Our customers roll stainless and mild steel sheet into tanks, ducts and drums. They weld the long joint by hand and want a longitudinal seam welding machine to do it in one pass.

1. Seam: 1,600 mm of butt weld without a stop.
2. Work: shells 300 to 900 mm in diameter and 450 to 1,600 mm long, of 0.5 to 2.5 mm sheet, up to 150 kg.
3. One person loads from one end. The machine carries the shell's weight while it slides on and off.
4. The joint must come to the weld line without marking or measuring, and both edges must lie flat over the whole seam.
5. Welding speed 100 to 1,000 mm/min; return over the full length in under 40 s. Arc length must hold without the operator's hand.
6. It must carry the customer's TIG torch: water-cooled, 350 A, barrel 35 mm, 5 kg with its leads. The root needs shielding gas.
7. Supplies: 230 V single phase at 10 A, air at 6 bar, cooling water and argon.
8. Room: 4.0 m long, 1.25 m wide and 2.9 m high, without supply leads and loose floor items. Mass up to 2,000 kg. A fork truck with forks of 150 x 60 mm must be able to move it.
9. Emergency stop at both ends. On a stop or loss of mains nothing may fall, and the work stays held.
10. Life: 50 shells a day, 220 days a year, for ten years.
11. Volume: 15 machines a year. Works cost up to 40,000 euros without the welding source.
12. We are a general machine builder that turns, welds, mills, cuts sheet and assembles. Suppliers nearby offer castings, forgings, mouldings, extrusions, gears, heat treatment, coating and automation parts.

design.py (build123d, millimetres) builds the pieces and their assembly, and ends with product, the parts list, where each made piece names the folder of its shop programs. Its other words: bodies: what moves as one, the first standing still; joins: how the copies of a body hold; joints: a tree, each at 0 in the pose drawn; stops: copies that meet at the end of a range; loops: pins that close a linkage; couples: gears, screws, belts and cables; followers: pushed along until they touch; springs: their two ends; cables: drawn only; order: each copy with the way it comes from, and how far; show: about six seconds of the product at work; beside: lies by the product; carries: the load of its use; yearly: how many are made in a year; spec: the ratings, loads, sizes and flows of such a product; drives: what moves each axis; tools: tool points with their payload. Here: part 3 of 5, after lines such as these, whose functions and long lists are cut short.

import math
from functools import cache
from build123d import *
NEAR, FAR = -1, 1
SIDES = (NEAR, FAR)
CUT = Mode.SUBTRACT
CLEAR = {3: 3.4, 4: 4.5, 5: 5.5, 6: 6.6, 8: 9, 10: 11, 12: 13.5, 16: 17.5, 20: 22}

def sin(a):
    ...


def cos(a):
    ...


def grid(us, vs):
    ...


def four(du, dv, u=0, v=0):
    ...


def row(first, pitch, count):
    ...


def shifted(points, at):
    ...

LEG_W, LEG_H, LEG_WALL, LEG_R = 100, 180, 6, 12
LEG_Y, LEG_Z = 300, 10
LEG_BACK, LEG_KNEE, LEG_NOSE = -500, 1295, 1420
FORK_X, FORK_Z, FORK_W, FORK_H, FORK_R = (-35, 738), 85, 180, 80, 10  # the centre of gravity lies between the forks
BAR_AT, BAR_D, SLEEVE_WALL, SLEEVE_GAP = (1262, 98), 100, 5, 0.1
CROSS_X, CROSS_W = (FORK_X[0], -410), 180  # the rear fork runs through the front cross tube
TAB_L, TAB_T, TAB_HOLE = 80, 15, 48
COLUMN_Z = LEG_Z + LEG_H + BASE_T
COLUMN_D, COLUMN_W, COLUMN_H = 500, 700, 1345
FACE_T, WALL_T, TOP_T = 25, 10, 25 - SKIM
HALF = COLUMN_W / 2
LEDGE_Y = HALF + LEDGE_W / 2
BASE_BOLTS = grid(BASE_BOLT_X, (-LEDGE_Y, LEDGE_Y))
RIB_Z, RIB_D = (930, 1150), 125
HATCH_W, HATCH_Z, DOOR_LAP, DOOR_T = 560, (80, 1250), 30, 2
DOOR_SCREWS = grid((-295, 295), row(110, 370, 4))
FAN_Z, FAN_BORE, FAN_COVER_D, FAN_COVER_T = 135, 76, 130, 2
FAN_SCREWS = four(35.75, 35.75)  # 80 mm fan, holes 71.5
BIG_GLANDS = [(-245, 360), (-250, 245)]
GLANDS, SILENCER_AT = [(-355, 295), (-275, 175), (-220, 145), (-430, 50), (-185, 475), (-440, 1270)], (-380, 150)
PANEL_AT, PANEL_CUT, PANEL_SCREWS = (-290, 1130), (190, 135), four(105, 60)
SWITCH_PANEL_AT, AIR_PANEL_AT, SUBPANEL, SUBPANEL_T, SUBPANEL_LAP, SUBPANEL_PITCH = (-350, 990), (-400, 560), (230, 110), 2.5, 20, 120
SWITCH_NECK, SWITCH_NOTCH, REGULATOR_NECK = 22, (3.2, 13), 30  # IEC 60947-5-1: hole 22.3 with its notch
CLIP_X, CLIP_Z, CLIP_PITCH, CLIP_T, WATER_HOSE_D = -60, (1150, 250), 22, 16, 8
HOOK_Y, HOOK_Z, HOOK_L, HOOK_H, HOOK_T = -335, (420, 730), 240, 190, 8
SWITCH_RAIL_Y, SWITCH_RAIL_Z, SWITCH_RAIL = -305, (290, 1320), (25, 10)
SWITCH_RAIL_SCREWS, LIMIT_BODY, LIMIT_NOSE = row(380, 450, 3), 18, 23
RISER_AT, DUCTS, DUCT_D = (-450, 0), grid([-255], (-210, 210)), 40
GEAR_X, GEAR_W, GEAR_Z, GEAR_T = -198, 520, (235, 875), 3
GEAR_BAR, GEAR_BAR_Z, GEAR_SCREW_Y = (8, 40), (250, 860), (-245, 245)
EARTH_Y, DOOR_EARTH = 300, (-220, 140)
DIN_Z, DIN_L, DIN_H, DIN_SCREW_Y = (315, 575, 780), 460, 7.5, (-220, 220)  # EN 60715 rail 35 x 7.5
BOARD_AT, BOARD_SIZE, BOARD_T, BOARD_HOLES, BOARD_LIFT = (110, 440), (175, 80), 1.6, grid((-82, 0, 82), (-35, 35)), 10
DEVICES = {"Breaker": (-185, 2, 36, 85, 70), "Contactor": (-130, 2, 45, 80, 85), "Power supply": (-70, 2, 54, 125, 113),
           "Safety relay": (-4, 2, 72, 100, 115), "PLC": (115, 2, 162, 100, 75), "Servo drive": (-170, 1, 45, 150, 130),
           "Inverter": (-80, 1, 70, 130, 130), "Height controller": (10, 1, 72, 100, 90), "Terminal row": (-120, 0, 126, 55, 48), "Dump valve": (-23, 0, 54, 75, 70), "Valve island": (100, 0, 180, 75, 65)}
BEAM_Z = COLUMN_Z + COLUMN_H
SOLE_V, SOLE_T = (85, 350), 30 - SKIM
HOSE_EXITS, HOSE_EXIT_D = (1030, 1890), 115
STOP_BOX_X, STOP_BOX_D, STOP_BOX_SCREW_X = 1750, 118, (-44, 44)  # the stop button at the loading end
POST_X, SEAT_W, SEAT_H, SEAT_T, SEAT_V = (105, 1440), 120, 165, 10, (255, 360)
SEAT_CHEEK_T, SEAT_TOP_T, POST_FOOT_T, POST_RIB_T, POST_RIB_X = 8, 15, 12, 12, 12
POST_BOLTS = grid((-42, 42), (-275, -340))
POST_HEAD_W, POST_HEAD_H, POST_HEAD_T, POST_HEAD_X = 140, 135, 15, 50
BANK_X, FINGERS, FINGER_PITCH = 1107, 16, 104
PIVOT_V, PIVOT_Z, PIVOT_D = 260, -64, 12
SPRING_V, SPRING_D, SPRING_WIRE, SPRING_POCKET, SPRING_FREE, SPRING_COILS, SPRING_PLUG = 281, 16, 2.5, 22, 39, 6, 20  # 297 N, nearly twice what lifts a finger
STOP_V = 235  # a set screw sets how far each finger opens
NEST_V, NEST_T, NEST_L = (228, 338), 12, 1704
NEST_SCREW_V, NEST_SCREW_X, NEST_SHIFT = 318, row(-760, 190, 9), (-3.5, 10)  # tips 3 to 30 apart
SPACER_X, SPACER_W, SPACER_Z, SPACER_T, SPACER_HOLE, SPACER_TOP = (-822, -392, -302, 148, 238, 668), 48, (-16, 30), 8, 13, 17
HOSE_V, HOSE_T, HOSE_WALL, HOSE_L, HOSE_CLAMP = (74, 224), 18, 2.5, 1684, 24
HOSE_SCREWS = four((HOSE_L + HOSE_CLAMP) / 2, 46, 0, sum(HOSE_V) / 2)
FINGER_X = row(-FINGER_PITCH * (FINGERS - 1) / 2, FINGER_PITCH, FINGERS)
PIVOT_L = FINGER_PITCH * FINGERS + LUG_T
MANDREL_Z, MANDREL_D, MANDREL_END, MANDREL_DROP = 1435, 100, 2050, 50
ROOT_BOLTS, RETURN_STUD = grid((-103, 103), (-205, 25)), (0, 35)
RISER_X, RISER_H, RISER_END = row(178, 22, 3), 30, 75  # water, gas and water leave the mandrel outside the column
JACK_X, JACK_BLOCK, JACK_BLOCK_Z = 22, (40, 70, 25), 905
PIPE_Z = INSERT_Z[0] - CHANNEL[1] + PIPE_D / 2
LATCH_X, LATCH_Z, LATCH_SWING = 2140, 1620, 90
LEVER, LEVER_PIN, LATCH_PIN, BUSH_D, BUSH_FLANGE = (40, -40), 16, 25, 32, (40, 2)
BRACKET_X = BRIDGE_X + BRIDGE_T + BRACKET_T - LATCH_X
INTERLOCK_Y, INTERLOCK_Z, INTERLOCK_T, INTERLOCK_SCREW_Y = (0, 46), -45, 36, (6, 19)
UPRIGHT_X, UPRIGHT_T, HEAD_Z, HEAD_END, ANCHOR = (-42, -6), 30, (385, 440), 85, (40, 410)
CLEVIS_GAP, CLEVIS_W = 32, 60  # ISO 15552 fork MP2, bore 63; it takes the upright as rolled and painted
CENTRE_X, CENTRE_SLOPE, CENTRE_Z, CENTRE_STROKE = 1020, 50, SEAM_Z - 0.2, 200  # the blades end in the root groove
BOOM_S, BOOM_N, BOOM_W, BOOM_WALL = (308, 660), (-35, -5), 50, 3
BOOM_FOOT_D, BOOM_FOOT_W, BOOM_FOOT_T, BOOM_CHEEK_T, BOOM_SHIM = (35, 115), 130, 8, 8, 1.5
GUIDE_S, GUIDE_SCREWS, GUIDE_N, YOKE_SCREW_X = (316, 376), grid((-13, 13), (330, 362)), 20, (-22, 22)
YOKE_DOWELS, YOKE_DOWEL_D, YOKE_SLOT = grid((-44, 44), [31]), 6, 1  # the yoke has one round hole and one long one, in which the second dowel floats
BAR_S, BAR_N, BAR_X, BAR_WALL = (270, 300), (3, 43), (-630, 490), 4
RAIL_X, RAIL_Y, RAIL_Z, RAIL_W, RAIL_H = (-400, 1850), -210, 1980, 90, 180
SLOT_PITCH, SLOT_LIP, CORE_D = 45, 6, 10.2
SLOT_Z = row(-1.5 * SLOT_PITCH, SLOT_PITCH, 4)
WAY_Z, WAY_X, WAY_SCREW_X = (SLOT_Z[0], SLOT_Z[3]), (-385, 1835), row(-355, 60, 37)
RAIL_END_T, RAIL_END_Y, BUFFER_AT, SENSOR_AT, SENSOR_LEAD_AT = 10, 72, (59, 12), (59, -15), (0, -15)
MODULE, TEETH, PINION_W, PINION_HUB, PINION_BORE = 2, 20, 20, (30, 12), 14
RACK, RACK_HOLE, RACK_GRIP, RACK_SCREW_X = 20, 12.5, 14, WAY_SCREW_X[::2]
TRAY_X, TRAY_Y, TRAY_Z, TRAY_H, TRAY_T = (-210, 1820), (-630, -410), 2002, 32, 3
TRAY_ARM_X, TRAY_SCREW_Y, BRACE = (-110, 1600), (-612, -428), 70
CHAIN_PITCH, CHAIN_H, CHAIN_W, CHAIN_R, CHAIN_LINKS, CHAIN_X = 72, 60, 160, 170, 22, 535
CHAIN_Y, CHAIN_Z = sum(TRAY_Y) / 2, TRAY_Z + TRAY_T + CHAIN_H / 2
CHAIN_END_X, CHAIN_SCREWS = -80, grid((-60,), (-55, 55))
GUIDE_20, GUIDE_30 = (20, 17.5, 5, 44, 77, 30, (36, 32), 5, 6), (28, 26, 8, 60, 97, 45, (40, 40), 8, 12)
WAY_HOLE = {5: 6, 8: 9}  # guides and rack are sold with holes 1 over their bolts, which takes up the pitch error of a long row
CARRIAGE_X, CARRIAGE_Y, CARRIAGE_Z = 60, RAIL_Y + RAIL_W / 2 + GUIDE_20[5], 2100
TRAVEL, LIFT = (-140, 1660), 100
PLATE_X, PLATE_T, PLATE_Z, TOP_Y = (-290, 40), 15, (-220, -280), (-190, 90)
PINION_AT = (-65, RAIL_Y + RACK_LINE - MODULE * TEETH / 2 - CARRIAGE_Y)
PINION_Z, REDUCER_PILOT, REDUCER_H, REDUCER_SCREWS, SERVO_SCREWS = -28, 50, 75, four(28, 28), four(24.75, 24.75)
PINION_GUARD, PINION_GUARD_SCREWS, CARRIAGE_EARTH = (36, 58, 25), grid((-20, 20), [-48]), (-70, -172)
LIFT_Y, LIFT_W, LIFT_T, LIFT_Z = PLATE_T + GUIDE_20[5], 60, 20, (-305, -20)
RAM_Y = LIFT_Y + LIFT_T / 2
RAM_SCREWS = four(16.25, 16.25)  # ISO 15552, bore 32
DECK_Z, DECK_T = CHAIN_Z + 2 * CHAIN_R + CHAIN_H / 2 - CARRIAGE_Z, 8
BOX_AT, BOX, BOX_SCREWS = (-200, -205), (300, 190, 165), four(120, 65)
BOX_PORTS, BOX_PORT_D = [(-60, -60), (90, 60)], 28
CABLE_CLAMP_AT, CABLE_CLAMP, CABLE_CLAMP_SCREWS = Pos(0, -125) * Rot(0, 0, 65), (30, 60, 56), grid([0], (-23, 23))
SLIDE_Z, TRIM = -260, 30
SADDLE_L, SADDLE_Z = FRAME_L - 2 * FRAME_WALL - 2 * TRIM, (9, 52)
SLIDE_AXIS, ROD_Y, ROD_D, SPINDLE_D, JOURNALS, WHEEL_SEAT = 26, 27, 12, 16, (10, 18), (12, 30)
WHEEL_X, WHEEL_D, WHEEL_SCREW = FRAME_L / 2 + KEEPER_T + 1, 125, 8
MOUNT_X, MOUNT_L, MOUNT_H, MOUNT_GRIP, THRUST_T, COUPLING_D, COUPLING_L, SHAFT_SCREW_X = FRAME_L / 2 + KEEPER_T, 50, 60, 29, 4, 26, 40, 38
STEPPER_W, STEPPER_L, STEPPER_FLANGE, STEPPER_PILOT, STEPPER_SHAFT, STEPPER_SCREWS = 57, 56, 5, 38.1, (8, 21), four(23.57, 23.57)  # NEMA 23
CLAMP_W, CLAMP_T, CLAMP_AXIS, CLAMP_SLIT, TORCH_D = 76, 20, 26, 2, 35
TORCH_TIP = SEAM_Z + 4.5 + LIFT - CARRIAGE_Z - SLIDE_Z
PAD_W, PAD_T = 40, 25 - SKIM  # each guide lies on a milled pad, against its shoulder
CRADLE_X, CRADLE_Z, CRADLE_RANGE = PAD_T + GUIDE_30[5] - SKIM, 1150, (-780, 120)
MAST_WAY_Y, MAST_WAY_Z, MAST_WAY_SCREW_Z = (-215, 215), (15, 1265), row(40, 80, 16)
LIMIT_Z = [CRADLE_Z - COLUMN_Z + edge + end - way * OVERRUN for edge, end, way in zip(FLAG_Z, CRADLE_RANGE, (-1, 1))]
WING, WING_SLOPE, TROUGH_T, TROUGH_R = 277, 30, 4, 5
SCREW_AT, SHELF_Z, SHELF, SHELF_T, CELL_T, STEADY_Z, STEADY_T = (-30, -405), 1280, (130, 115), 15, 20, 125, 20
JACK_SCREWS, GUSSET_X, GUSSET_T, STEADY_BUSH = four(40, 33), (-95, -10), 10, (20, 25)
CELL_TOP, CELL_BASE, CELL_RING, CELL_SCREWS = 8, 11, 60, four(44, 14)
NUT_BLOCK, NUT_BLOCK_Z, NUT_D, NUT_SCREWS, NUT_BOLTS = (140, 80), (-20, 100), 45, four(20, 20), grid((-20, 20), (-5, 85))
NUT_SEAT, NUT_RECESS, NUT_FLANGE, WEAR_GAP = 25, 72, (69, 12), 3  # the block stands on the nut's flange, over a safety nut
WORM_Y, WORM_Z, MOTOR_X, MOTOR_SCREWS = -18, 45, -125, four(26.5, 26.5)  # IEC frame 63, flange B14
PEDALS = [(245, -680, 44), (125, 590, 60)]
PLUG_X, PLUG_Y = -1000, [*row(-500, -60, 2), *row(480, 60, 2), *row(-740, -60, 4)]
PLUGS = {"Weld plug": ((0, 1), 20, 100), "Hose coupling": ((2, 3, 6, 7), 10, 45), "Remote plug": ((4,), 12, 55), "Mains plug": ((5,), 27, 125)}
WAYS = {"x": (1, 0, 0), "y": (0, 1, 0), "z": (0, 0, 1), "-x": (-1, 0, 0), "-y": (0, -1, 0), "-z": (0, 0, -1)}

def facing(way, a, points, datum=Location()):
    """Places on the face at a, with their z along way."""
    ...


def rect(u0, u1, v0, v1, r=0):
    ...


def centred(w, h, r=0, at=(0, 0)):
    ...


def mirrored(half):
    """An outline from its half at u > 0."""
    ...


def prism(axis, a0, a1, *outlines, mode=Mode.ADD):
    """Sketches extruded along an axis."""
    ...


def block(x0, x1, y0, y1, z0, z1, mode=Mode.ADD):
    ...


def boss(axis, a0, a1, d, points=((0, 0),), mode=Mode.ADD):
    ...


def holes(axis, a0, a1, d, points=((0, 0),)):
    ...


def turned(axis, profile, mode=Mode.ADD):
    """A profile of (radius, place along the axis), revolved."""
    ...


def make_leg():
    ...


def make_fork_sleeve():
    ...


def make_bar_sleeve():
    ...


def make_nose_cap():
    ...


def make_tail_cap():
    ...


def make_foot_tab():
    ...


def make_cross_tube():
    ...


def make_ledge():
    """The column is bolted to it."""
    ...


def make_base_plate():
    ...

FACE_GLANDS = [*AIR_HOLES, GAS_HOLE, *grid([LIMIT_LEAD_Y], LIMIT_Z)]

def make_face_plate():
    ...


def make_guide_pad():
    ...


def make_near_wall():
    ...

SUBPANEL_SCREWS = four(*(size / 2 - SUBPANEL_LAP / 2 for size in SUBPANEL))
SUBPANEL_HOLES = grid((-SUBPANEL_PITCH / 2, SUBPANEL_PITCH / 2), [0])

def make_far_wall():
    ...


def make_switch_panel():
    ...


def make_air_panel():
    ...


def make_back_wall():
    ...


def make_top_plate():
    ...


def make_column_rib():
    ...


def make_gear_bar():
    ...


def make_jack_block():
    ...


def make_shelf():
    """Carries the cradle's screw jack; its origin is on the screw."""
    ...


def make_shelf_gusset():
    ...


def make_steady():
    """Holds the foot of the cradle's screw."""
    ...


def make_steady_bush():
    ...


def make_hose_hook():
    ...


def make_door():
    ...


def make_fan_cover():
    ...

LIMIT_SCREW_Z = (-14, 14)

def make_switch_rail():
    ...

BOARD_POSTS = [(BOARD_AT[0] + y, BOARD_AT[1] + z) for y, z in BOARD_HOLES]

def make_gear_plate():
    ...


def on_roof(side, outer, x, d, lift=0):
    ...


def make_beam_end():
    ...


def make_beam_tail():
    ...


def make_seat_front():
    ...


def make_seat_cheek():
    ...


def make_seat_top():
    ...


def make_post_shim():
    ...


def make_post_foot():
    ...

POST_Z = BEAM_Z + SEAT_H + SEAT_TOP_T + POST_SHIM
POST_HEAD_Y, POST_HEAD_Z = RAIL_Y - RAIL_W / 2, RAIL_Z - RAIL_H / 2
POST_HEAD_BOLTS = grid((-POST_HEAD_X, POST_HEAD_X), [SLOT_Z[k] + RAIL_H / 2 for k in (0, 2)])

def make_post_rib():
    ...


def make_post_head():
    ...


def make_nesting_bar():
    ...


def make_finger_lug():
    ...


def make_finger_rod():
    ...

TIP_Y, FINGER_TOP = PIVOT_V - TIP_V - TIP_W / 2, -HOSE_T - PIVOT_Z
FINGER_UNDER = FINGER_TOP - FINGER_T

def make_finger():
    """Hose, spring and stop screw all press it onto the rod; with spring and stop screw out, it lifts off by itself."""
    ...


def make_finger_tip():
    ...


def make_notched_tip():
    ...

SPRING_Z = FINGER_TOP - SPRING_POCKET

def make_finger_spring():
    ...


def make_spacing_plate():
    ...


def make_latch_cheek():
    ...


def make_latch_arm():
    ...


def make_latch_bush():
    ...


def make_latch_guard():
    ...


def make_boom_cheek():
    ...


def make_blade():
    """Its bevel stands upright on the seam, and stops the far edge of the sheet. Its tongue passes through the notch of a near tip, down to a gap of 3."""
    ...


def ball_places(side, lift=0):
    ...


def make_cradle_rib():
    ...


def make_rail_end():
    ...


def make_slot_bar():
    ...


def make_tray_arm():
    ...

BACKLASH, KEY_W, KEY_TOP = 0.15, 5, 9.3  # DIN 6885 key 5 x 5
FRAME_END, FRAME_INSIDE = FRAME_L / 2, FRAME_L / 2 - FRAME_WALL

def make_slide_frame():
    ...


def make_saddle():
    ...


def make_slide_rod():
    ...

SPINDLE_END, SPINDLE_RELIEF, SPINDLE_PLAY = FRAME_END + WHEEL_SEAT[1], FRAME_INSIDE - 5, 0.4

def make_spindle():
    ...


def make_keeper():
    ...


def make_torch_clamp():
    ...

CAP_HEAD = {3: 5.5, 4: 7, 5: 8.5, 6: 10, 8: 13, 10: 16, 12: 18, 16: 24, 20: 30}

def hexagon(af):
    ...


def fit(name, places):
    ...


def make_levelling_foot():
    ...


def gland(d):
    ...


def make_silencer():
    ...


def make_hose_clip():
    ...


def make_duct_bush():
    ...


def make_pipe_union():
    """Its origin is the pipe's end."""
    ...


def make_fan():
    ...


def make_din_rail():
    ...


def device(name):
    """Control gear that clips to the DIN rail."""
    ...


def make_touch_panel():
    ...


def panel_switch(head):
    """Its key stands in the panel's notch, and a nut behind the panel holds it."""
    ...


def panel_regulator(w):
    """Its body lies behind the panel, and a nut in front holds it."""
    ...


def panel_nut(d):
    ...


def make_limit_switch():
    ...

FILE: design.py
HOSE_MIDDLE, HOSE_W = sum(HOSE_V) / 2, HOSE_V[1] - HOSE_V[0]


def hose_half(side):
    with BuildPart() as half:
        prism("x", -HOSE_L / 2, HOSE_L / 2, rect(-HOSE_W / 2, HOSE_W / 2, -HOSE_T, 0, HOSE_T / 2))
        prism("x", -HOSE_L / 2, HOSE_L / 2, rect(HOSE_WALL - HOSE_W / 2, HOSE_W / 2 - HOSE_WALL, HOSE_WALL - HOSE_T, -HOSE_WALL, HOSE_T / 2 - HOSE_WALL), mode=CUT)
        split(bisect_by=Plane.XY.offset(-HOSE_T / 2), keep=side)
        if side == Keep.TOP:
            for end in (-1, 1):
                block(end * HOSE_L / 2, end * (HOSE_L / 2 + HOSE_CLAMP), -HOSE_W / 2, HOSE_W / 2, -HOSE_T, 0)
            holes("z", -HOSE_T, 0, CLEAR[6], [(x, v - HOSE_MIDDLE) for x, v in HOSE_SCREWS])
            holes("x", -HOSE_L, 0, 8, [(0, -HOSE_T / 2)])  # air port
    return half.part


def way(guide, x0, x1, screws):
    """A profile guide along x, on z = 0."""
    w, h, bolt = guide[:3]
    with BuildPart() as rail:
        prism("x", x0, x1, mirrored([(w / 2, 0), (w / 2, 0.3 * h), (w / 2 - 2.5, 0.45 * h), (w / 2 - 2.5, 0.6 * h), (w / 2, 0.75 * h), (w / 2, h)]))
        holes("z", 0, h, WAY_HOLE[bolt], grid(screws, [0]))
        holes("z", way_grip(guide), h, CAP_HEAD[bolt] + 1, grid(screws, [0]))
    return rail.part


def way_grip(guide):
    return {20: 9, 28: 14}[guide[0]]


def runner(guide):
    """The ball block of a profile guide, with its wipers."""
    w, h, _, block_w, block_l, block_h, (along, wide), thread, depth = guide
    w += 0.1
    with BuildPart() as part:
        block(10 - block_l / 2, block_l / 2 - 10, -block_w / 2, block_w / 2, 5, block_h)
        block(-block_l / 2, block_l / 2, 1 - block_w / 2, block_w / 2 - 1, 5, block_h - 1)
        prism("x", -block_l, block_l, mirrored([(w / 2, 0), (w / 2, 0.3 * h), (w / 2 - 2.5, 0.45 * h), (w / 2 - 2.5, 0.6 * h), (w / 2, 0.75 * h), (w / 2, h + 0.05)]), mode=CUT)
        holes("z", block_h - depth, block_h, thread, four(along / 2, wide / 2))
    return part.part


def make_rack():
    """Its teeth point to -y; a gap lies at the pinion."""
    pitch, lean = math.pi * MODULE, sin(20) / cos(20)
    phase = CARRIAGE_X + PINION_AT[0]
    gaps = [x for x in row(phase - 100 * pitch, pitch, 400) if WAY_X[0] + pitch < x < WAY_X[1] - pitch]
    tooth = [(-pitch / 4 - MODULE * lean, 0), (1.25 * MODULE * lean - pitch / 4, 2.25 * MODULE), (pitch / 4 - 1.25 * MODULE * lean, 2.25 * MODULE), (pitch / 4 + MODULE * lean, 0)]
    with BuildPart() as rack:
        with BuildSketch():
            Polygon((WAY_X[0], -RACK_HOLE), *[(x + u, v - RACK_HOLE) for x in gaps for u, v in tooth], (WAY_X[1], -RACK_HOLE), (WAY_X[1], RACK - RACK_HOLE), (WAY_X[0], RACK - RACK_HOLE), align=None)
        extrude(amount=RACK)
        holes("z", 0, RACK, WAY_HOLE[5], grid(RACK_SCREW_X, [0]))
        holes("z", RACK_GRIP, RACK, CAP_HEAD[5] + 1, grid(RACK_SCREW_X, [0]))
    return rack.part


def make_slot_nut():
    with BuildPart() as nut:
        prism("x", -10, 10, mirrored([(4.8, -2), (4.8, -SLOT_LIP), (9.5, -SLOT_LIP), (9.5, -8.4), (5.9, -12)]))
        holes("z", -12, 0, 8)
    return nut.part


BRACE_T, BRACE_HOLE = 8, TRAY_Z - SLOT_PITCH - RAIL_Z - SLOT_Z[0]


def make_brace():
    with BuildPart() as brace:
        prism("x", -21, 21, [(0, 0), (-BRACE, 0), (-BRACE, -BRACE_T), (-BRACE_T, -BRACE), (0, -BRACE)])
        block(-16, 16, -BRACE, -BRACE_T, -BRACE, -BRACE_T, CUT)
        holes("y", -BRACE_T, 0, CLEAR[8], [(0, -BRACE_HOLE)])
        holes("z", -BRACE_T, 0, CLEAR[8], [(0, -BRACE_HOLE)])
    return brace.part


def make_arm_cap():
    with BuildPart() as cap:
        prism("y", -4, 0, centred(SLOT_PITCH, SLOT_PITCH, 3))
        boss("y", 0, 10, CORE_D + 0.08)  # its peg has crush ribs
    return cap.part


def make_buffer():
    with BuildPart() as buffer:
        turned("z", [(0, -9), (3, -9), (3, 0), (10, 0), (10, 20, 4), (0, 20)])
    return buffer.part


def make_proximity_switch():
    with BuildPart() as switch:
        boss("z", -RAIL_END_T - 14, 15, 12)  # 5 behind the buffer's face, so that it trips 5 before the dog lands
        prism("z", -RAIL_END_T - 4, -RAIL_END_T, hexagon(17))  # lock nut
    return switch.part


CHEEK, CHAIN_PIN_D = 5, 18


def chain_cheeks(x, outer, to):
    """The half of a link's side plates about the pivot at x."""
    for side in SIDES:
        y = CHAIN_W / 2 - (0 if outer else CHEEK + 0.2)
        boss("y", side * y, side * (y - CHEEK), CHAIN_H, [(x, 0)])
        block(x, to, side * y, side * (y - CHEEK), -CHAIN_H / 2, CHAIN_H / 2)
    holes("y", -CHAIN_W, CHAIN_W, CHAIN_PIN_D + (0 if outer else 0.2), [(x, 0)])


def chain_web(x0, x1):
    block(x0, x1, -CHAIN_W / 2, CHAIN_W / 2, -CHAIN_H / 2, CHAIN_H / 2)
    block(x0, x1, 2 * CHEEK - CHAIN_W / 2, CHAIN_W / 2 - 2 * CHEEK, -CHAIN_H, CHAIN_H, CUT)


def make_chain_link():
    middle = CHAIN_PITCH / 2
    with BuildPart() as link:
        chain_web(middle - 5, middle + 5)
        for z in (-CHAIN_H / 2, CHAIN_H / 2 - 5):
            block(middle - 12, middle + 12, 2 * CHEEK + 1 - CHAIN_W / 2, CHAIN_W / 2 - 2 * CHEEK - 1, z, z + 5)
            block(middle - 5, middle + 5, -CHAIN_W / 2, CHAIN_W / 2, z, z + 5)
        chain_cheeks(0, True, middle)
        chain_cheeks(CHAIN_PITCH, False, middle)
    return link.part


def chain_end(outer, floor):
    with BuildPart() as end:
        chain_web(-80, -31)
        block(-80, -40, -CHAIN_W / 2, CHAIN_W / 2, floor * CHAIN_H / 2, floor * (CHAIN_H / 2 - 5))
        chain_cheeks(0, outer, -35)
        holes("z", -CHAIN_H, CHAIN_H, CLEAR[6], CHAIN_SCREWS)
    return end.part


def make_chain_pin():
    with BuildPart() as pin:
        boss("z", -2 * CHEEK, 1, CHAIN_PIN_D)
    return pin.part


def chain_pivots(travel=0):
    """(x, z) of each pivot, from the tray up to the carriage."""
    def laid(centre):
        def at(s):
            turn = math.degrees(min(max(s - centre + CHAIN_X, 0) / CHAIN_R, math.pi))
            straight = s - math.radians(turn) * CHAIN_R
            return (CHAIN_X + straight if turn < 180 else 2 * centre - CHAIN_X - straight) + CHAIN_R * sin(turn), CHAIN_Z + CHAIN_R * (1 - cos(turn))
        s, pivots = 0, [at(0)]
        for _ in range(CHAIN_LINKS):
            s += CHAIN_PITCH
            for _ in range(6):
                s += CHAIN_PITCH - math.dist(at(s), pivots[-1])
            pivots.append(at(s))
        return pivots

    centre = CHAIN_X + CHAIN_R + travel / 2
    for _ in range(12):
        centre += (CHAIN_END_X + travel - laid(centre)[-1][0]) / 2
    return laid(centre)


def chain_angles(travel=0):
    pivots = chain_pivots(travel)
    return [(math.degrees(math.atan2(b[1] - a[1], b[0] - a[0])) + 90) % 360 - 90 for a, b in zip(pivots, pivots[1:])]


def make_head_box():
    w, d, h = BOX
    with BuildPart() as box:
        prism("z", 0, h - 2, centred(w, d, 4))
        prism("z", 2, h, centred(w - 3, d - 3, 2.5), mode=CUT)
        block(-90, 40, -25, 25, 2, 45)  # terminals
        block(60, 100, -30, 30, 2, 50)  # lift valve
        boss("z", 2, 12, 14, BOX_SCREWS)
        holes("z", 0, 12, 6, BOX_SCREWS)
        holes("z", 0, 2, BOX_PORT_D - 4, BOX_PORTS)
    return box.part


def make_head_box_lid():
    with BuildPart() as lid:
        prism("z", -2, 0, centred(BOX[0], BOX[1], 4))
        prism("z", -10, -2, centred(BOX[0] - 3, BOX[1] - 3, 2.5))
        prism("z", -10, -2, centred(BOX[0] - 7, BOX[1] - 7, 1), mode=CUT)
    return lid.part


def make_reducer():
    with BuildPart() as case:
        boss("z", -4, 0, REDUCER_PILOT - 0.04)
        prism("z", 0, 8, centred(70, 70, 6))
        boss("z", 8, REDUCER_H - 16, 60)
        prism("z", REDUCER_H - 16, REDUCER_H, [(c[0] * cos(45) - c[1] * sin(45), c[0] * sin(45) + c[1] * cos(45), 6) for c in centred(60, 60)])
        holes("z", -4, 14, 20.1)
        holes("z", 14, REDUCER_H, 40)
        holes("z", REDUCER_H - 4, REDUCER_H, 50)
        holes("z", 0, 8, CLEAR[5], REDUCER_SCREWS)
        holes("z", REDUCER_H - 12, REDUCER_H, 5, SERVO_BOLTS)
    return case.part


SERVO_BOLTS = [(35 * cos(a), 35 * sin(a)) for a in row(0, 90, 4)]


def make_reducer_output():
    with BuildPart() as shaft:
        turned("z", [(0, PINION_Z - PLATE_T), (PINION_BORE / 2 - 0.02, PINION_Z - PLATE_T), (PINION_BORE / 2 - 0.02, -11), (10, -11), (10, 14), (19.9, 14), (19.9, 40), (6.2, 40), (6.2, 24), (0, 24)])
        block(0, KEY_TOP - 0.3, 0.03 - KEY_W / 2, KEY_W / 2 - 0.03, PINION_Z - PLATE_T + 2, -14)
    return shaft.part


def make_reducer_input():
    with BuildPart() as sleeve:
        turned("z", [(0, 24.2), (6, 24.2), (6, 40.2), (19.9, 40.2), (19.9, 50), (12, 50), (12, REDUCER_H - 4), (7, REDUCER_H - 4), (7, 48), (0, 48)])
        with Locations(Rot(0, 0, 45)):
            with Locations((KEY_TOP / 2, 0, REDUCER_H - 12)):
                Box(KEY_TOP, KEY_W, 24, mode=CUT)
    return sleeve.part


def make_servo():
    with BuildPart() as case:
        prism("z", 0, 8, centred(60, 60, 6))
        prism("z", 8, 66, mirrored([(10, -30), (30, -10), (30, 10), (10, 30)]))
        boss("z", 66, 85, 54)  # encoder
        block(-9, 9, -42, -30, 40, 60)  # socket
        boss("z", -3, 0, 49.96)
        holes("z", -3, 8, 14.1)
        holes("z", 8, 62, 30.4)
        holes("z", 0, 8, CLEAR[5], SERVO_SCREWS)
    return case.part


def make_servo_rotor():
    with BuildPart() as rotor:
        turned("z", [(0, -26), (7, -26), (7, 8.1), (15, 8.1), (15, 61.9), (0, 61.9)])
        block(0, KEY_TOP - 0.3, 0.03 - KEY_W / 2, KEY_W / 2 - 0.03, -23, -6)
    return rotor.part


def cylinder_barrel(side, bore, z0, z1, rod, cap):
    """An ISO 15552 cylinder with its rod toward -z."""
    for a, b in ((z0, z0 + cap), (z1 - cap, z1)):
        prism("z", a, b, centred(side, side, side / 10))
    prism("z", z0 + cap, z1 - cap, centred(side - 4, side - 4, side / 6))
    holes("z", z0 + cap, z1 - cap, bore)
    holes("z", z0 - side, z0 + cap, rod + 0.06)


RAM_CAP, RAM_PISTON = 34, 26
RAM_L = 2 * RAM_CAP + RAM_PISTON + LIFT


def make_lift_cylinder():
    with BuildPart() as cylinder:
        boss("z", -14, 0, 29.9)
        cylinder_barrel(45, 32, 0, RAM_L, 12, RAM_CAP)
        boss("x", -40, -22, 14, [(0, 17), (0, RAM_L - 17)])  # flow valves
        holes("z", 0, 14, 6, RAM_SCREWS)
    return cylinder.part


def make_lift_rod():
    top, shoulder = RAM_L - RAM_CAP, LIFT_Z[1] - PLATE_T + 7
    with BuildPart() as rod:
        turned("z", [(0, shoulder - 22), (5, shoulder - 22), (5, shoulder), (6, shoulder), (6, top - RAM_PISTON), (15.97, top - RAM_PISTON), (15.97, top), (0, top)])
    return rod.part


LATCH_BODY, LATCH_CAP, LATCH_PISTON = (-242, -42), 40, 40

def make_latch_cylinder():
    """Its origin is the pin of its fork."""
    with BuildPart() as cylinder:
        boss("z", LATCH_BODY[0] - 20, LATCH_BODY[0], 45)
        cylinder_barrel(75, 63, *LATCH_BODY, 20, LATCH_CAP)
        prism("z", LATCH_BODY[1], LATCH_BODY[1] + 10, centred(70, 70, 8))
        for side in SIDES:
            prism("y", side * CLEVIS_GAP / 2, side * CLEVIS_W / 2, mirrored([(17, LATCH_BODY[1] + 10), (17, 17, 17)]))
        holes("y", -CLEVIS_W, CLEVIS_W, LEVER_PIN + 0.06)
        boss("y", -55, -37, 16, [(0, LATCH_BODY[0] + 20), (0, LATCH_BODY[1] - 20)])  # flow valves
        block(35, 47, -8, 8, LATCH_BODY[0] + 45, LATCH_BODY[0] + 70)  # reed switch: latch shut
    return cylinder.part


def make_latch_rod():
    """Shut, its piston lies on the end cap; the eye's thread sets the roller under the pivot."""
    eye, piston = LEVER[1] - ANCHOR[1], LATCH_BODY[0] + LATCH_CAP
    with BuildPart() as rod:
        turned("z", [(0, eye + 15), (10, eye + 15), (13, eye + 45), (13, eye + 64), (10, eye + 64), (10, piston), (31.47, piston), (31.47, piston + LATCH_PISTON), (0, piston + LATCH_PISTON)])
        boss("y", -10.5, 10.5, 42, [(0, eye)])
        holes("y", -15, 15, LEVER_PIN + 0.06, [(0, eye)])
    return rod.part


GUIDE_RODS, GUIDE_TAIL, YOKE_T = grid((-39, 39), [GUIDE_N]), 620, 12


def make_centring_cylinder():
    with BuildPart() as unit:
        block(-52, 52, BOOM_N[1], 40, *GUIDE_S)
        boss("z", GUIDE_S[1], GUIDE_TAIL, 29, [(0, GUIDE_N)])
        boss("y", GUIDE_N, 46, 12, [(0, GUIDE_S[1] + 25), (0, GUIDE_TAIL - 15)])  # flow valves
        holes("z", *GUIDE_S, 16.06, GUIDE_RODS)
        holes("z", *GUIDE_S, 10.06, [(0, GUIDE_N)])
        holes("z", GUIDE_S[1], GUIDE_TAIL - 20, 25, [(0, GUIDE_N)])
        holes("y", BOOM_N[1], BOOM_N[1] + 13, 6, GUIDE_SCREWS)
    return unit.part


def make_centring_rods():
    seat = YOKE_DOWEL_D + 0.02
    with BuildPart() as rods:
        block(-50, 50, BAR_N[0], 38, BAR_S[1], BAR_S[1] + YOKE_T)
        boss("z", BAR_S[1], GUIDE_S[1] + CENTRE_STROKE + 10, 16, GUIDE_RODS)
        boss("z", BAR_S[1], GUIDE_S[1] + CENTRE_STROKE + 1, 10, [(0, GUIDE_N)])
        boss("z", GUIDE_S[1] + CENTRE_STROKE + 1, GUIDE_TAIL - 21, 24.94, [(0, GUIDE_N)])
        holes("z", BAR_S[1], BAR_S[1] + YOKE_T, 6, grid(YOKE_SCREW_X, [GUIDE_N]))
        holes("z", BAR_S[1], BAR_S[1] + YOKE_T, seat, YOKE_DOWELS[:1])
        prism("z", BAR_S[1], BAR_S[1] + YOKE_T, centred(seat + YOKE_SLOT, seat, seat / 2, YOKE_DOWELS[1]), mode=CUT)
    return rods.part


def make_handwheel():
    with BuildPart() as wheel:
        with Locations(*facing("x", 28, [(0, 0)])):
            Torus(WHEEL_D / 2 - 7, 7)
        with Locations(*[Rot(a, 0, 0) * Pos(23, 0, 33) for a in row(0, 120, 3)]):
            Box(6, 10, 46)
        turned("x", rect(WHEEL_SEAT[0] / 2, 13, 0, 26))
        holes("z", 0, 13, 5, [(WHEEL_SCREW, 0)])
        boss("x", 28, 70, 12, [(0, WHEEL_D / 2 - 7)])
    return wheel.part


COUPLING_SCREWS, SHAFT_FLAT = grid((WHEEL_X + WHEEL_SCREW - MOUNT_X, SHAFT_SCREW_X), [0]), STEPPER_SHAFT[0] / 2 - 0.5


def make_thrust_bearing():
    """It carries spindle, saddle and torch."""
    with BuildPart() as bearing:
        turned("x", rect(WHEEL_SEAT[0] / 2 + 0.05, COUPLING_D / 2, 0, THRUST_T))
    return bearing.part


def make_coupling():
    with BuildPart() as coupling:
        turned("x", rect(STEPPER_SHAFT[0] / 2 + 0.02, COUPLING_D / 2, THRUST_T, THRUST_T + COUPLING_L))
        holes("x", THRUST_T, SPINDLE_END - MOUNT_X + 1, WHEEL_SEAT[0])
        holes("z", 0, COUPLING_D, 5, COUPLING_SCREWS)
    return coupling.part


def make_height_motor():
    with BuildPart() as case:
        prism("x", 0, STEPPER_FLANGE, centred(STEPPER_W, STEPPER_W, 4))
        prism("x", STEPPER_FLANGE, STEPPER_L, centred(STEPPER_W, STEPPER_W - 22))
        prism("x", STEPPER_FLANGE, STEPPER_L, centred(STEPPER_W - 22, STEPPER_W))
        boss("x", -1.6, 0, STEPPER_PILOT)
        block(STEPPER_L - 16, STEPPER_L - 2, STEPPER_W / 2, STEPPER_W / 2 + 10, -8, 8)  # socket
        holes("x", -1.6, 8, STEPPER_SHAFT[0] + 0.06)
        holes("x", 8, STEPPER_L - 8, 30.2)
        holes("x", 0, STEPPER_FLANGE, 5.2, STEPPER_SCREWS)
    return case.part


def make_height_rotor():
    r, length = STEPPER_SHAFT[0] / 2, STEPPER_SHAFT[1]
    with BuildPart() as rotor:
        turned("x", [(0, -length), (r, -length), (r, 8.1), (15, 8.1), (15, STEPPER_L - 8.1), (0, STEPPER_L - 8.1)])
        block(-length, -5, -r, r, SHAFT_FLAT, r, CUT)
    return rotor.part


def make_grease_nipple():
    with BuildPart() as nipple:
        prism("z", 0, 3, hexagon(7))
        turned("z", [(0, -5), (3, -5), (3, 3), (2, 3), (2, 6), (3.2, 7), (2, 10), (0, 10)])
    return nipple.part


def make_lock_screw():
    with BuildPart() as screw:
        turned("z", [(0, 0), (3, 0), (3, 12), (6, 12), (6, 17), (11, 17), (11, 23), (0, 23)])
    return screw.part


TORCH_TOP = 70


def make_torch():
    with BuildPart() as torch:
        turned("x", [(0, TORCH_TIP), (1.2, TORCH_TIP + 3), (1.2, TORCH_TIP + 7), (6.5, TORCH_TIP + 7), (10, TORCH_TIP + 35), (10, TORCH_TIP + 50), (13, TORCH_TIP + 50), (13, TORCH_TIP + 90),
                     (TORCH_D / 2, TORCH_TIP + 100), (TORCH_D / 2, TORCH_TOP - 15), (12, TORCH_TOP), (0, TORCH_TOP)])
    return torch.part


def make_ball_transfer():
    with BuildPart() as unit:
        turned("z", [(0, -16), (6, -16), (6, 0), (15, 0), (15, 7), (10, 11), (0, 11)])
        with Locations((0, 0, 7.5)):
            Sphere(9.5, arc_size1=0)
    return unit.part


JACK_H = 85
JACK_Z = COLUMN_Z + SHELF_Z + SHELF_T + CELL_T
SCREW_FOOT = COLUMN_Z + STEADY_Z - JACK_Z


def make_jack_case():
    with BuildPart() as case:
        prism("z", 0, JACK_H, centred(110, 96, 10))
        boss("x", MOTOR_X + 10, -55, 44, [(WORM_Y, WORM_Z)])
        prism("x", MOTOR_X, MOTOR_X + 10, centred(80, 80, 8, (WORM_Y, WORM_Z)))
        holes("z", 0, 15, 20.06)
        holes("z", 15, JACK_H - 12, 20.06)
        holes("z", 15, 25, 44)
        holes("x", MOTOR_X, 40, 14.06, [(WORM_Y, WORM_Z)])
        holes("x", MOTOR_X, -60, 30, [(WORM_Y, WORM_Z)])
        holes("z", 0, 18, 8, JACK_SCREWS)
        holes("x", MOTOR_X, MOTOR_X + 3, 60, [(WORM_Y, WORM_Z)])
        holes("x", MOTOR_X, MOTOR_X + 10, CLEAR[5], shifted(MOTOR_SCREWS, (WORM_Y, WORM_Z)))
    return case.part


def make_jack_spindle():
    shoulder = SCREW_FOOT + STEADY_T + 5
    with BuildPart() as screw:
        turned("z", [(0, SCREW_FOOT), (9, SCREW_FOOT), (10, SCREW_FOOT + 1), (10, shoulder), (15, shoulder), (15, -1), (10, -1), (10, 15), (21.9, 15), (21.9, 24.9), (10, 24.9), (10, JACK_H - 13), (0, JACK_H - 13)])
    return screw.part


def make_jack_worm():
    with BuildPart() as worm:
        turned("x", [(0, 39.9), (7, 39.9), (7, -60.1), (14, -60.1), (14, MOTOR_X + 4), (5.5, MOTOR_X + 4), (5.5, MOTOR_X + 25), (0, MOTOR_X + 25)])
        block(MOTOR_X, MOTOR_X + 25, -2, 2, 0, 7.3, CUT)  # DIN 6885 key 4 x 4
    return worm.part


NUT_DOGS = grid((-19, 19), [0])


def make_jack_nut():
    with BuildPart() as nut:
        turned("z", [(15.05, 45), (NUT_D / 2 - 0.05, 45), (NUT_D / 2 - 0.05, 0), (NUT_FLANGE[0] / 2, 0), (NUT_FLANGE[0] / 2, -NUT_FLANGE[1]), (15.05, -NUT_FLANGE[1])])
        holes("z", -NUT_FLANGE[1], 0, CLEAR[6], NUT_SCREWS)
        holes("z", -NUT_FLANGE[1], 0, 4, NUT_DOGS)
    return nut.part


def make_safety_nut():
    """It runs on the screw's thread without load, kept from turning by two pins, and catches the cradle if the nut wears through."""
    top = -NUT_FLANGE[1] - WEAR_GAP
    with BuildPart() as nut:
        turned("z", rect(15.05, NUT_D / 2, top - 22, top))
        boss("z", top, top + 10, 4, NUT_DOGS)
    return nut.part


def make_load_cell():
    """The jack is screwed to its top and the shelf to its base, so only the measuring ring joins the two."""
    flange = centred(110, 96, 10)
    with BuildPart() as cell:
        boss("z", -CELL_T, 0, CELL_RING)
        prism("z", -CELL_TOP, 0, flange)
        prism("z", -CELL_T, CELL_BASE - CELL_T, flange)
        holes("z", -CELL_T, 0, 36)
        holes("z", -CELL_TOP, 0, CLEAR[8], JACK_SCREWS)
        holes("z", -CELL_T, CELL_BASE - CELL_T, 15, JACK_SCREWS)  # clear of the screws' heads
        holes("z", -CELL_T, CELL_BASE - CELL_T, 8, CELL_SCREWS)
    return cell.part


def make_cradle_motor():
    with BuildPart() as motor:
        turned("x", [(5.53, 2.5), (29.98, 2.5), (29.98, 0), (45, 0), (45, -14), (41, -14), (41, -25), (55, -25), (55, -175), (58, -175), (58, -225, 12), (0, -225), (0, -165), (30.2, -165), (30.2, -30), (5.53, -30)])
        with Locations(*[Rot(a, 0, 0) * Pos(-100, 0, 55) for a in row(9, 18, 20)]):
            Box(140, 8, 12, mode=CUT)  # between the fins
        block(-130, -60, -32, 32, -85, -45)  # terminal box
        holes("x", -14, 0, 5, MOTOR_SCREWS)
    return motor.part


def make_cradle_rotor():
    with BuildPart() as rotor:
        turned("x", [(0, 23), (5.5, 23), (5.5, -30.1), (30, -30.1), (30, -164.9), (0, -164.9)])
        block(5, 21, -1.97, 1.97, 0, 7)
    return rotor.part


PEDAL_L = 200


def make_pedal_hood():
    """Its mouth is at y = 0."""
    with BuildPart() as hood:
        prism("y", 0, PEDAL_L, mirrored([(70, 8), (75, 80, 20), (52, 130, 25)]))
        prism("y", 0, PEDAL_L - 4, mirrored([(66, 8), (71, 79, 17), (49, 126, 22)]), mode=CUT)
        holes("y", PEDAL_L - 4, PEDAL_L, 10, [(0, 25)])
    return hood.part


def make_pedal_base():
    with BuildPart() as base:
        prism("z", 0, 8, rect(-70, 70, -8, PEDAL_L, 6))
        prism("x", -40, 40, [(25, 8), (PEDAL_L - 6, 8), (PEDAL_L - 6, 55), (130, 55), (25, 32)])
    return base.part


LUG_BARREL = (24, 35)


def make_return_lug():
    with BuildPart() as lug:
        prism("z", 0, 4, rect(-12, 33, -11, 11, 6))
        boss("z", 4, LUG_BARREL[1], 17, [(LUG_BARREL[0], 0)])
        holes("z", 0, 4, CLEAR[10])
    return lug.part


def make_earth_lug():
    with BuildPart() as lug:
        prism("z", 0, 1, rect(-6, 12, -6, 6, 3))
        boss("x", 10, 22, 5, [(0, 2.5)])
        holes("z", 0, 1, CLEAR[6])
    return lug.part


def plug(kind):
    """Its lead enters at the origin."""
    r, length = PLUGS[kind][1:]
    with BuildPart() as part:
        turned("x", [(0, 0), (0.7 * r, 0), (0.8 * r, 0.25 * length), (r, 0.3 * length), (r, 0.75 * length), (0.6 * r, 0.75 * length), (0.6 * r, length), (0, length)])
    return part.part


# ---- Datums
def frame(origin, x, z):
    return Plane(origin, x_dir=WAYS[x], z_dir=WAYS[z]).location


COLUMN, BEAM, MANDREL, LATCH = Pos(0, 0, COLUMN_Z), Pos(0, 0, BEAM_Z), Pos(0, 0, MANDREL_Z), Pos(LATCH_X, 0, LATCH_Z)
LEGS = [Pos(0, side * LEG_Y, LEG_Z) for side in SIDES]
TABS = [leg * place for leg in LEGS for place in (Pos(LEG_NOSE, 0, 0), Pos(LEG_BACK, 0, 0) * Rot(0, 0, 180))]
BANKS = [Pos(BANK_X, 0, BEAM_Z) * Rot(0, 0, turn) for turn in (0, 180)]
HOSES = [Pos(BANK_X, side * HOSE_MIDDLE, BEAM_Z) for side in SIDES]
PIVOTS = [bank * Pos(0, -PIVOT_V, PIVOT_Z) for bank in BANKS]
FINGER_PLACES = [pivot * Pos(x, 0, 0) for pivot in PIVOTS for x in FINGER_X]
TIP_PLACES = [finger * Pos(0, TIP_Y, FINGER_UNDER) for finger in FINGER_PLACES]
SPRING_PLACES = [finger * Pos(0, PIVOT_V - SPRING_V, SPRING_Z) for finger in FINGER_PLACES]
STOP_PLACES = [place for finger in FINGER_PLACES for place in facing("-z", FINGER_UNDER, [(0, PIVOT_V - STOP_V)], finger)]
SPACERS = [bank * Pos(x, -SOLE_V[1], 0) for bank in BANKS for x in SPACER_X]
ROD_ENDS = [place for pivot in PIVOTS for way, x in (("-x", -PIVOT_L / 2), ("x", PIVOT_L / 2)) for place in facing(way, x, [(0, 0)], pivot)]
NEST_BOLTS = [place for bank in BANKS for place in facing("-z", -NEST_T, grid(NEST_SCREW_X, [-NEST_SCREW_V]), bank)]
SEATS, POSTS = [Pos(x, 0, BEAM_Z) for x in POST_X], [Pos(x, 0, POST_Z) for x in POST_X]
POST_HEADS = [Pos(x, POST_HEAD_Y, POST_HEAD_Z) for x in POST_X]
HEAD_BOLTS = [place for head in POST_HEADS for place in facing("-y", -POST_HEAD_T, POST_HEAD_BOLTS, head)]
CENTRE = Pos(CENTRE_X, 0, CENTRE_Z) * Rot(90 - CENTRE_SLOPE, 0, 0)
BOOM_FOOT = BEAM * on_roof(NEAR, False, CENTRE_X, 0, BOOM_SHIM)
RAIL = Pos(0, RAIL_Y, RAIL_Z)
RAIL_WAYS = [RAIL * frame((0, RAIL_W / 2, z), "x", "y") for z in WAY_Z]
RACK_PLACE = RAIL * Pos(0, SLOT_PITCH / 2, RAIL_H / 2)
RAIL_FACES = [("x", RAIL_X[0], "-x", RAIL_X[0] - RAIL_END_T), ("-x", RAIL_X[1], "x", RAIL_X[1] + RAIL_END_T)]
BRACES = [Pos(x, POST_HEAD_Y, TRAY_Z - SLOT_PITCH) for x in TRAY_ARM_X]
SLOT_NUTS = [*[head * frame((x, 0, z), "x", "-y") for head in POST_HEADS for x, z in POST_HEAD_BOLTS], *[brace * frame((0, 0, -BRACE_HOLE), "x", "-y") for brace in BRACES],
             *[brace * frame((0, -BRACE_HOLE, 0), "y", "-z") for brace in BRACES], *[frame((x, y, TRAY_Z), "y", "z") for x, y in grid(TRAY_ARM_X, TRAY_SCREW_Y)]]
CARRIAGE = Pos(CARRIAGE_X, CARRIAGE_Y, CARRIAGE_Z)
REDUCER = CARRIAGE * Pos(*PINION_AT, PLATE_T)
PINION = CARRIAGE * Pos(*PINION_AT, PINION_Z)
SERVO = REDUCER * Pos(0, 0, REDUCER_H) * Rot(0, 0, 45)
LIFT_WAY, RAM = CARRIAGE * frame((0, PLATE_T, 0), "z", "y"), CARRIAGE * Pos(0, RAM_Y, PLATE_T)
HEAD_BOX = CARRIAGE * Pos(*BOX_AT, DECK_Z + DECK_T)
LEAD_GRIP = CARRIAGE * Pos(0, 0, PLATE_T) * CABLE_CLAMP_AT
CROSS = frame((CARRIAGE_X + LIFT_W / 2, 0, CARRIAGE_Z + SLIDE_Z), "y", "x")
HEIGHT = CROSS * Pos(0, 0, SADDLE_Z[1]) * Rot(0, 0, 90)
SLIDES, HOLDER = (CROSS, HEIGHT), HEIGHT * Pos(0, 0, SADDLE_Z[1])
SPINDLES = [slide * Pos(0, 0, SLIDE_AXIS) for slide in SLIDES]
KEEPERS = [slide * Rot(0, 0, turn) * Pos(FRAME_END, 0, 0) for slide in SLIDES for turn in (0, 180)]
TORCH = HOLDER * Pos(0, 0, CLAMP_AXIS)
MOUNT = SPINDLES[1] * Pos(MOUNT_X, 0, 0)
STEPPER = MOUNT * Pos(MOUNT_L, 0, 0)
CRADLE, JACK = Pos(CRADLE_X, 0, CRADLE_Z), Pos(*SCREW_AT, JACK_Z)
PADS = [frame((0, y, COLUMN_Z), "z", "x") for y in MAST_WAY_Y]
CRADLE_WAYS = [pad * Pos(0, 0, PAD_T) for pad in PADS]
NUT, MOTOR = Pos(*SCREW_AT, CRADLE_Z + NUT_SEAT), JACK * Pos(MOTOR_X, WORM_Y, WORM_Z)
BALLS = [CRADLE * place for side in SIDES for place in ball_places(side, TROUGH_T)]
GEAR_FACE = GEAR_X - GEAR_T
BOARD = COLUMN * frame((GEAR_FACE - BOARD_LIFT, *BOARD_AT), "-y", "-x")
ROOF_GLANDS = [*[BEAM * on_roof(NEAR, True, x, HOSE_EXIT_D) for x in HOSE_EXITS], BEAM * on_roof(FAR, True, HOSE_EXITS[1], HOSE_EXIT_D)]
STOP_BOX, INTERLOCK = BEAM * on_roof(FAR, True, STOP_BOX_X, STOP_BOX_D), LATCH * Pos(BRACKET_X, 0, INTERLOCK_Z)
SWITCH_PANEL, AIR_PANEL = (COLUMN * frame((x, HALF, z), way, "y") for (x, z), way in ((SWITCH_PANEL_AT, "-x"), (AIR_PANEL_AT, "z")))
SWITCHES, REGULATORS = ([panel * Pos(u, v, z) for u, v in SUBPANEL_HOLES] for panel, z in ((SWITCH_PANEL, SUBPANEL_T), (AIR_PANEL, 0)))
CLIPS = [COLUMN * frame((CLIP_X, HALF, z), "x", "y") for z in CLIP_Z]
CHAIN = [Pos(x, CHAIN_Y, z) for x, z in chain_pivots()]
LINKS = [pivot * Rot(0, -angle, 0) for pivot, angle in zip(CHAIN, chain_angles())]
PEDAL_PLACES = [Pos(x, y, 0) * Rot(0, 0, turn) for x, y, turn in PEDALS]
PLUG_PLACES = {k: Pos(PLUG_X, PLUG_Y[k], r) * Rot(0, 0, 180) for places, r, _ in PLUGS.values() for k in places}
RETURN_LUG = MANDREL * frame((0, *RETURN_STUD), "-z", "-x")
EARTH_POINTS = [COLUMN * frame((GEAR_X, EARTH_Y, GEAR_BAR_Z[0]), "-z", "-x"), CARRIAGE * frame((*CARRIAGE_EARTH, PLATE_T), "-y", "z"), COLUMN * frame((-COLUMN_D, *DOOR_EARTH), "z", "x"),
                SWITCH_PANEL * Rot(180, 0, 0)]
EARTH_LUGS = [place * Pos(0, 0, 0.7) for place in EARTH_POINTS]
UNIONS = [MANDREL * frame((x, RISER_END, PIPE_Z + RISER_H), "-y", "z") for x in RISER_X]
POST_BOLT_PLACES = [place for post in POSTS for place in facing("z", POST_FOOT_T, POST_BOLTS, post)]


def raised(places, by):
    return [place * Pos(0, 0, by) for place in places]


def gear(name):
    y, rail = DEVICES[name][:2]
    return COLUMN * Pos(GEAR_FACE - DIN_H, y, DIN_Z[rail])


if __name__ == "__main__":
    leg, fork_sleeve, bar_sleeve, nose_cap, tail_cap, foot_tab, cross_tube = make_leg(), make_fork_sleeve(), make_bar_sleeve(), make_nose_cap(), make_tail_cap(), make_foot_tab(), make_cross_tube()
    levelling_foot, column_rib, gear_bar, shelf_gusset, hose_hook, din_rail = make_levelling_foot(), make_column_rib(), make_gear_bar(), make_shelf_gusset(), make_hose_hook(), make_din_rail()
    small_gland, middle_gland, big_gland, limit_switch, beam_end, beam_tail = gland(16), gland(20), gland(32), make_limit_switch(), make_beam_end(), make_beam_tail()
    seat_front, seat_cheek, seat_top, post_foot, post_rib, post_head = make_seat_front(), make_seat_cheek(), make_seat_top(), make_post_foot(), make_post_rib(), make_post_head()
    nesting_bar, finger_lug, finger_rod, finger, finger_tip, finger_spring = make_nesting_bar(), make_finger_lug(), make_finger_rod(), make_finger(), make_finger_tip(), make_finger_spring()
    ledge, guide_pad, notched_tip, hose_clip, switch_nut, regulator_nut = make_ledge(), make_guide_pad(), make_notched_tip(), make_hose_clip(), panel_nut(SWITCH_NECK), panel_nut(REGULATOR_NECK)
    spacing_plate, hose_top, hose_bottom = make_spacing_plate(), hose_half(Keep.TOP), hose_half(Keep.BOTTOM)
    latch_cheek, latch_arm, latch_bush, latch_guard, boom_cheek, blade = make_latch_cheek(), make_latch_arm(), make_latch_bush(), make_latch_guard(), make_boom_cheek(), make_blade()
    rail_end_plate, slot_bar, slot_nut, tray_arm, arm_cap, brace = make_rail_end(), make_slot_bar(), make_slot_nut(), make_tray_arm(), make_arm_cap(), make_brace()
    rail_way, cradle_way, small_block, big_block = way(GUIDE_20, *WAY_X, WAY_SCREW_X), way(GUIDE_30, *MAST_WAY_Z, MAST_WAY_SCREW_Z), runner(GUIDE_20), runner(GUIDE_30)
    buffer, proximity_switch, chain_link, chain_pin = make_buffer(), make_proximity_switch(), make_chain_link(), make_chain_pin()
    slide_frame, saddle, slide_rod, spindle, keeper, torch_clamp = make_slide_frame(), make_saddle(), make_slide_rod(), make_spindle(), make_keeper(), make_torch_clamp()
    cradle_rib, ball_transfer, pedal_hood, pedal_base = make_cradle_rib(), make_ball_transfer(), make_pedal_hood(), make_pedal_base()
    duct_bush, pipe_union, post_shim = make_duct_bush(), make_pipe_union(), make_post_shim()
    earth_lug, weld_plug, hose_coupling = make_earth_lug(), plug("Weld plug"), plug("Hose coupling")
    assembly = Compound(children=[
        *[place * leg for place in LEGS],  # Leg
        *[place * Pos(x, 0, FORK_Z) * fork_sleeve for place in LEGS for x in FORK_X],  # Fork sleeve
        *[place * Pos(BAR_AT[0], 0, BAR_AT[1]) * bar_sleeve for place in LEGS],  # Bar sleeve
        *[place * Pos(LEG_NOSE, 0, 0) * nose_cap for place in LEGS],  # Nose cap
        *[place * Pos(LEG_BACK, 0, 0) * tail_cap for place in LEGS],  # Tail cap
        *[place * foot_tab for place in TABS],  # Foot tab
        *[place * Pos(TAB_HOLE, 0, -LEG_Z) * levelling_foot for place in TABS],  # Levelling foot
        *fit("Foot nut", [place * Pos(TAB_HOLE, 0, TAB_T) for place in TABS]),  # Foot nut
        *[Pos(x, 0, LEG_Z) * cross_tube for x in CROSS_X],  # Cross tube
        *[Pos(0, side * LEDGE_Y, LEG_Z + LEG_H) * ledge for side in SIDES],  # Ledge
        COLUMN * make_base_plate(),  # Base plate-1
        *fit("Base bolt", facing("z", 0, BASE_BOLTS, COLUMN)),  # Base bolt
        COLUMN * make_face_plate(),  # Face plate-1
        *[place * guide_pad for place in PADS],  # Guide pad
        COLUMN * Pos(0, WALL_T / 2 - HALF, 0) * make_near_wall(),  # Near wall-1
        COLUMN * Pos(0, HALF - WALL_T / 2, 0) * make_far_wall(),  # Far wall-1
        COLUMN * Pos(-COLUMN_D, 0, 0) * make_back_wall(),  # Back wall-1
        BEAM * make_top_plate(),  # Top plate-1
        *[COLUMN * Pos(-FACE_T, 0, z) * column_rib for z in RIB_Z],  # Column rib
        *[COLUMN * Pos(GEAR_X, 0, z) * gear_bar for z in GEAR_BAR_Z],  # Gear bar
        COLUMN * Pos(0, 0, JACK_BLOCK_Z) * make_jack_block(),  # Jack block-1
        COLUMN * Pos(*SCREW_AT, SHELF_Z) * make_shelf(),  # Shelf-1
        *[COLUMN * Pos(x, -HALF, SHELF_Z) * shelf_gusset for x in GUSSET_X],  # Shelf gusset
        COLUMN * Pos(*SCREW_AT, STEADY_Z) * make_steady(),  # Steady-1
        COLUMN * Pos(*SCREW_AT, STEADY_Z + STEADY_T) * make_steady_bush(),  # Steady bush-1
        *[COLUMN * Pos(-COLUMN_D, HOOK_Y, z) * hose_hook for z in HOOK_Z],  # Hose hook
        COLUMN * Pos(-COLUMN_D, 0, 0) * make_door(),  # Door-1
        *fit("Door screw", facing("-x", -COLUMN_D - DOOR_T, DOOR_SCREWS, COLUMN)),  # Door screw
        COLUMN * Pos(0, 0, FAN_Z) * make_fan_cover(),  # Fan cover-1
        COLUMN * Pos(-FACE_T, 0, FAN_Z) * make_fan(),  # Fan-1
        *fit("Fan screw", facing("x", FAN_COVER_T, shifted(FAN_SCREWS, (0, FAN_Z)), COLUMN)),  # Fan screw
        COLUMN * Pos(0, SWITCH_RAIL_Y, 0) * make_switch_rail(),  # Switch rail-1
        *fit("Switch rail screw", facing("x", SWITCH_RAIL[1], grid([SWITCH_RAIL_Y], SWITCH_RAIL_SCREWS), COLUMN)),  # Switch rail screw
        *[COLUMN * Pos(SWITCH_RAIL[1], SWITCH_RAIL_Y, z) * limit_switch for z in LIMIT_Z],  # Limit switch
        *fit("Limit screw", facing("x", SWITCH_RAIL[1] + LIMIT_BODY, [(SWITCH_RAIL_Y, z + dz) for z in LIMIT_Z for dz in LIMIT_SCREW_Z], COLUMN)),  # Limit screw
        *[place * big_gland for place in facing("-y", -HALF, BIG_GLANDS, COLUMN)],  # Large gland
        *[place * middle_gland for place in facing("-y", -HALF, GLANDS, COLUMN) + facing("y", HALF, [GLANDS[3]], COLUMN) + ROOF_GLANDS],  # Gland
        *[place * small_gland for place in facing("-x", -FACE_T, FACE_GLANDS, COLUMN) + [facing(way, x, [SENSOR_LEAD_AT], RAIL)[0] for _, _, way, x in RAIL_FACES]],  # Small gland

        *[place * duct_bush for place in facing("-z", -TOP_T, [RISER_AT, *DUCTS], BEAM)],  # Duct bush
        facing("-y", -HALF, [SILENCER_AT], COLUMN)[0] * make_silencer(),  # Silencer-1
        *[place * hose_clip for place in CLIPS],  # Hose clip
        *fit("Clip screw", raised(CLIPS, CLIP_T)),  # Clip screw
        COLUMN * Pos(PANEL_AT[0], HALF, PANEL_AT[1]) * make_touch_panel(),  # Touch panel-1
        *fit("Panel screw", facing("y", HALF + 7, shifted(PANEL_SCREWS, PANEL_AT), COLUMN)),  # Panel screw
        SWITCH_PANEL * make_switch_panel(),  # Switch panel-1
        AIR_PANEL * make_air_panel(),  # Air panel-1
        *fit("Subpanel screw", [place for panel in (SWITCH_PANEL, AIR_PANEL) for place in facing("z", SUBPANEL_T, SUBPANEL_SCREWS, panel)]),  # Subpanel screw
        SWITCHES[0] * panel_switch([(15, 0), (15, 10), (9, 10), (9, 18), (20, 18), (20, 30, 6)]),  # Stop button-1
        SWITCHES[1] * panel_switch([(32, 0), (32, 12), (18, 12), (15, 34)]),  # Main switch-1
        *[place * Rot(180, 0, 0) * switch_nut for place in raised(SWITCHES, -SUBPANEL_T)],  # Switch nut
        REGULATORS[0] * panel_regulator(50),  # Regulator-1
        REGULATORS[1] * panel_regulator(40),  # Clamp regulator-1
        *[place * regulator_nut for place in raised(REGULATORS, SUBPANEL_T)],  # Regulator nut
        COLUMN * Pos(GEAR_X, 0, 0) * make_gear_plate(),  # Gear plate-1
        *fit("Gear plate screw", facing("-x", GEAR_FACE, grid(GEAR_SCREW_Y, GEAR_BAR_Z), COLUMN)),  # Gear plate screw
        *[COLUMN * Pos(GEAR_FACE, 0, z) * din_rail for z in DIN_Z],  # DIN rail
        *fit("DIN rail screw", facing("-x", GEAR_FACE - 1, grid(DIN_SCREW_Y, DIN_Z), COLUMN)),  # DIN rail screw
        *fit("DIN rail nut", facing("x", GEAR_X, grid(DIN_SCREW_Y, DIN_Z), COLUMN)),  # DIN rail nut
        gear("Breaker") * device("Breaker"),  # Breaker-1
        gear("Contactor") * device("Contactor"),  # Contactor-1
        gear("Power supply") * device("Power supply"),  # Power supply-1
        gear("Safety relay") * device("Safety relay"),  # Safety relay-1
        gear("PLC") * device("PLC"),  # PLC-1
        gear("Servo drive") * device("Servo drive"),  # Servo drive-1
        gear("Inverter") * device("Inverter"),  # Inverter-1
        gear("Height controller") * device("Height controller"),  # Height controller-1
        gear("Terminal row") * device("Terminal row"),  # Terminal row-1
        gear("Dump valve") * device("Dump valve"),  # Dump valve-1
        gear("Valve island") * device("Valve island"),  # Valve island-1
        *[place * earth_lug for place in EARTH_LUGS],  # Earth lug
        *fit("Earth washer", EARTH_POINTS),  # Earth washer
        *fit("Earth screw", raised(EARTH_LUGS[:2], 1)),  # Earth screw
        *fit("Door earth screw", facing("-x", -COLUMN_D - DOOR_T, [DOOR_EARTH], COLUMN)),  # Door earth screw
        *fit("Door earth nut", raised(EARTH_LUGS[2:3], 1)),  # Door earth nut
        *fit("Panel earth screw", raised([SWITCH_PANEL], SUBPANEL_T)),  # Panel earth screw
        *fit("Panel earth nut", raised(EARTH_LUGS[3:], 1)),  # Panel earth nut
        *fit("Board standoff", facing("-x", GEAR_X, BOARD_POSTS, COLUMN)),  # Board standoff
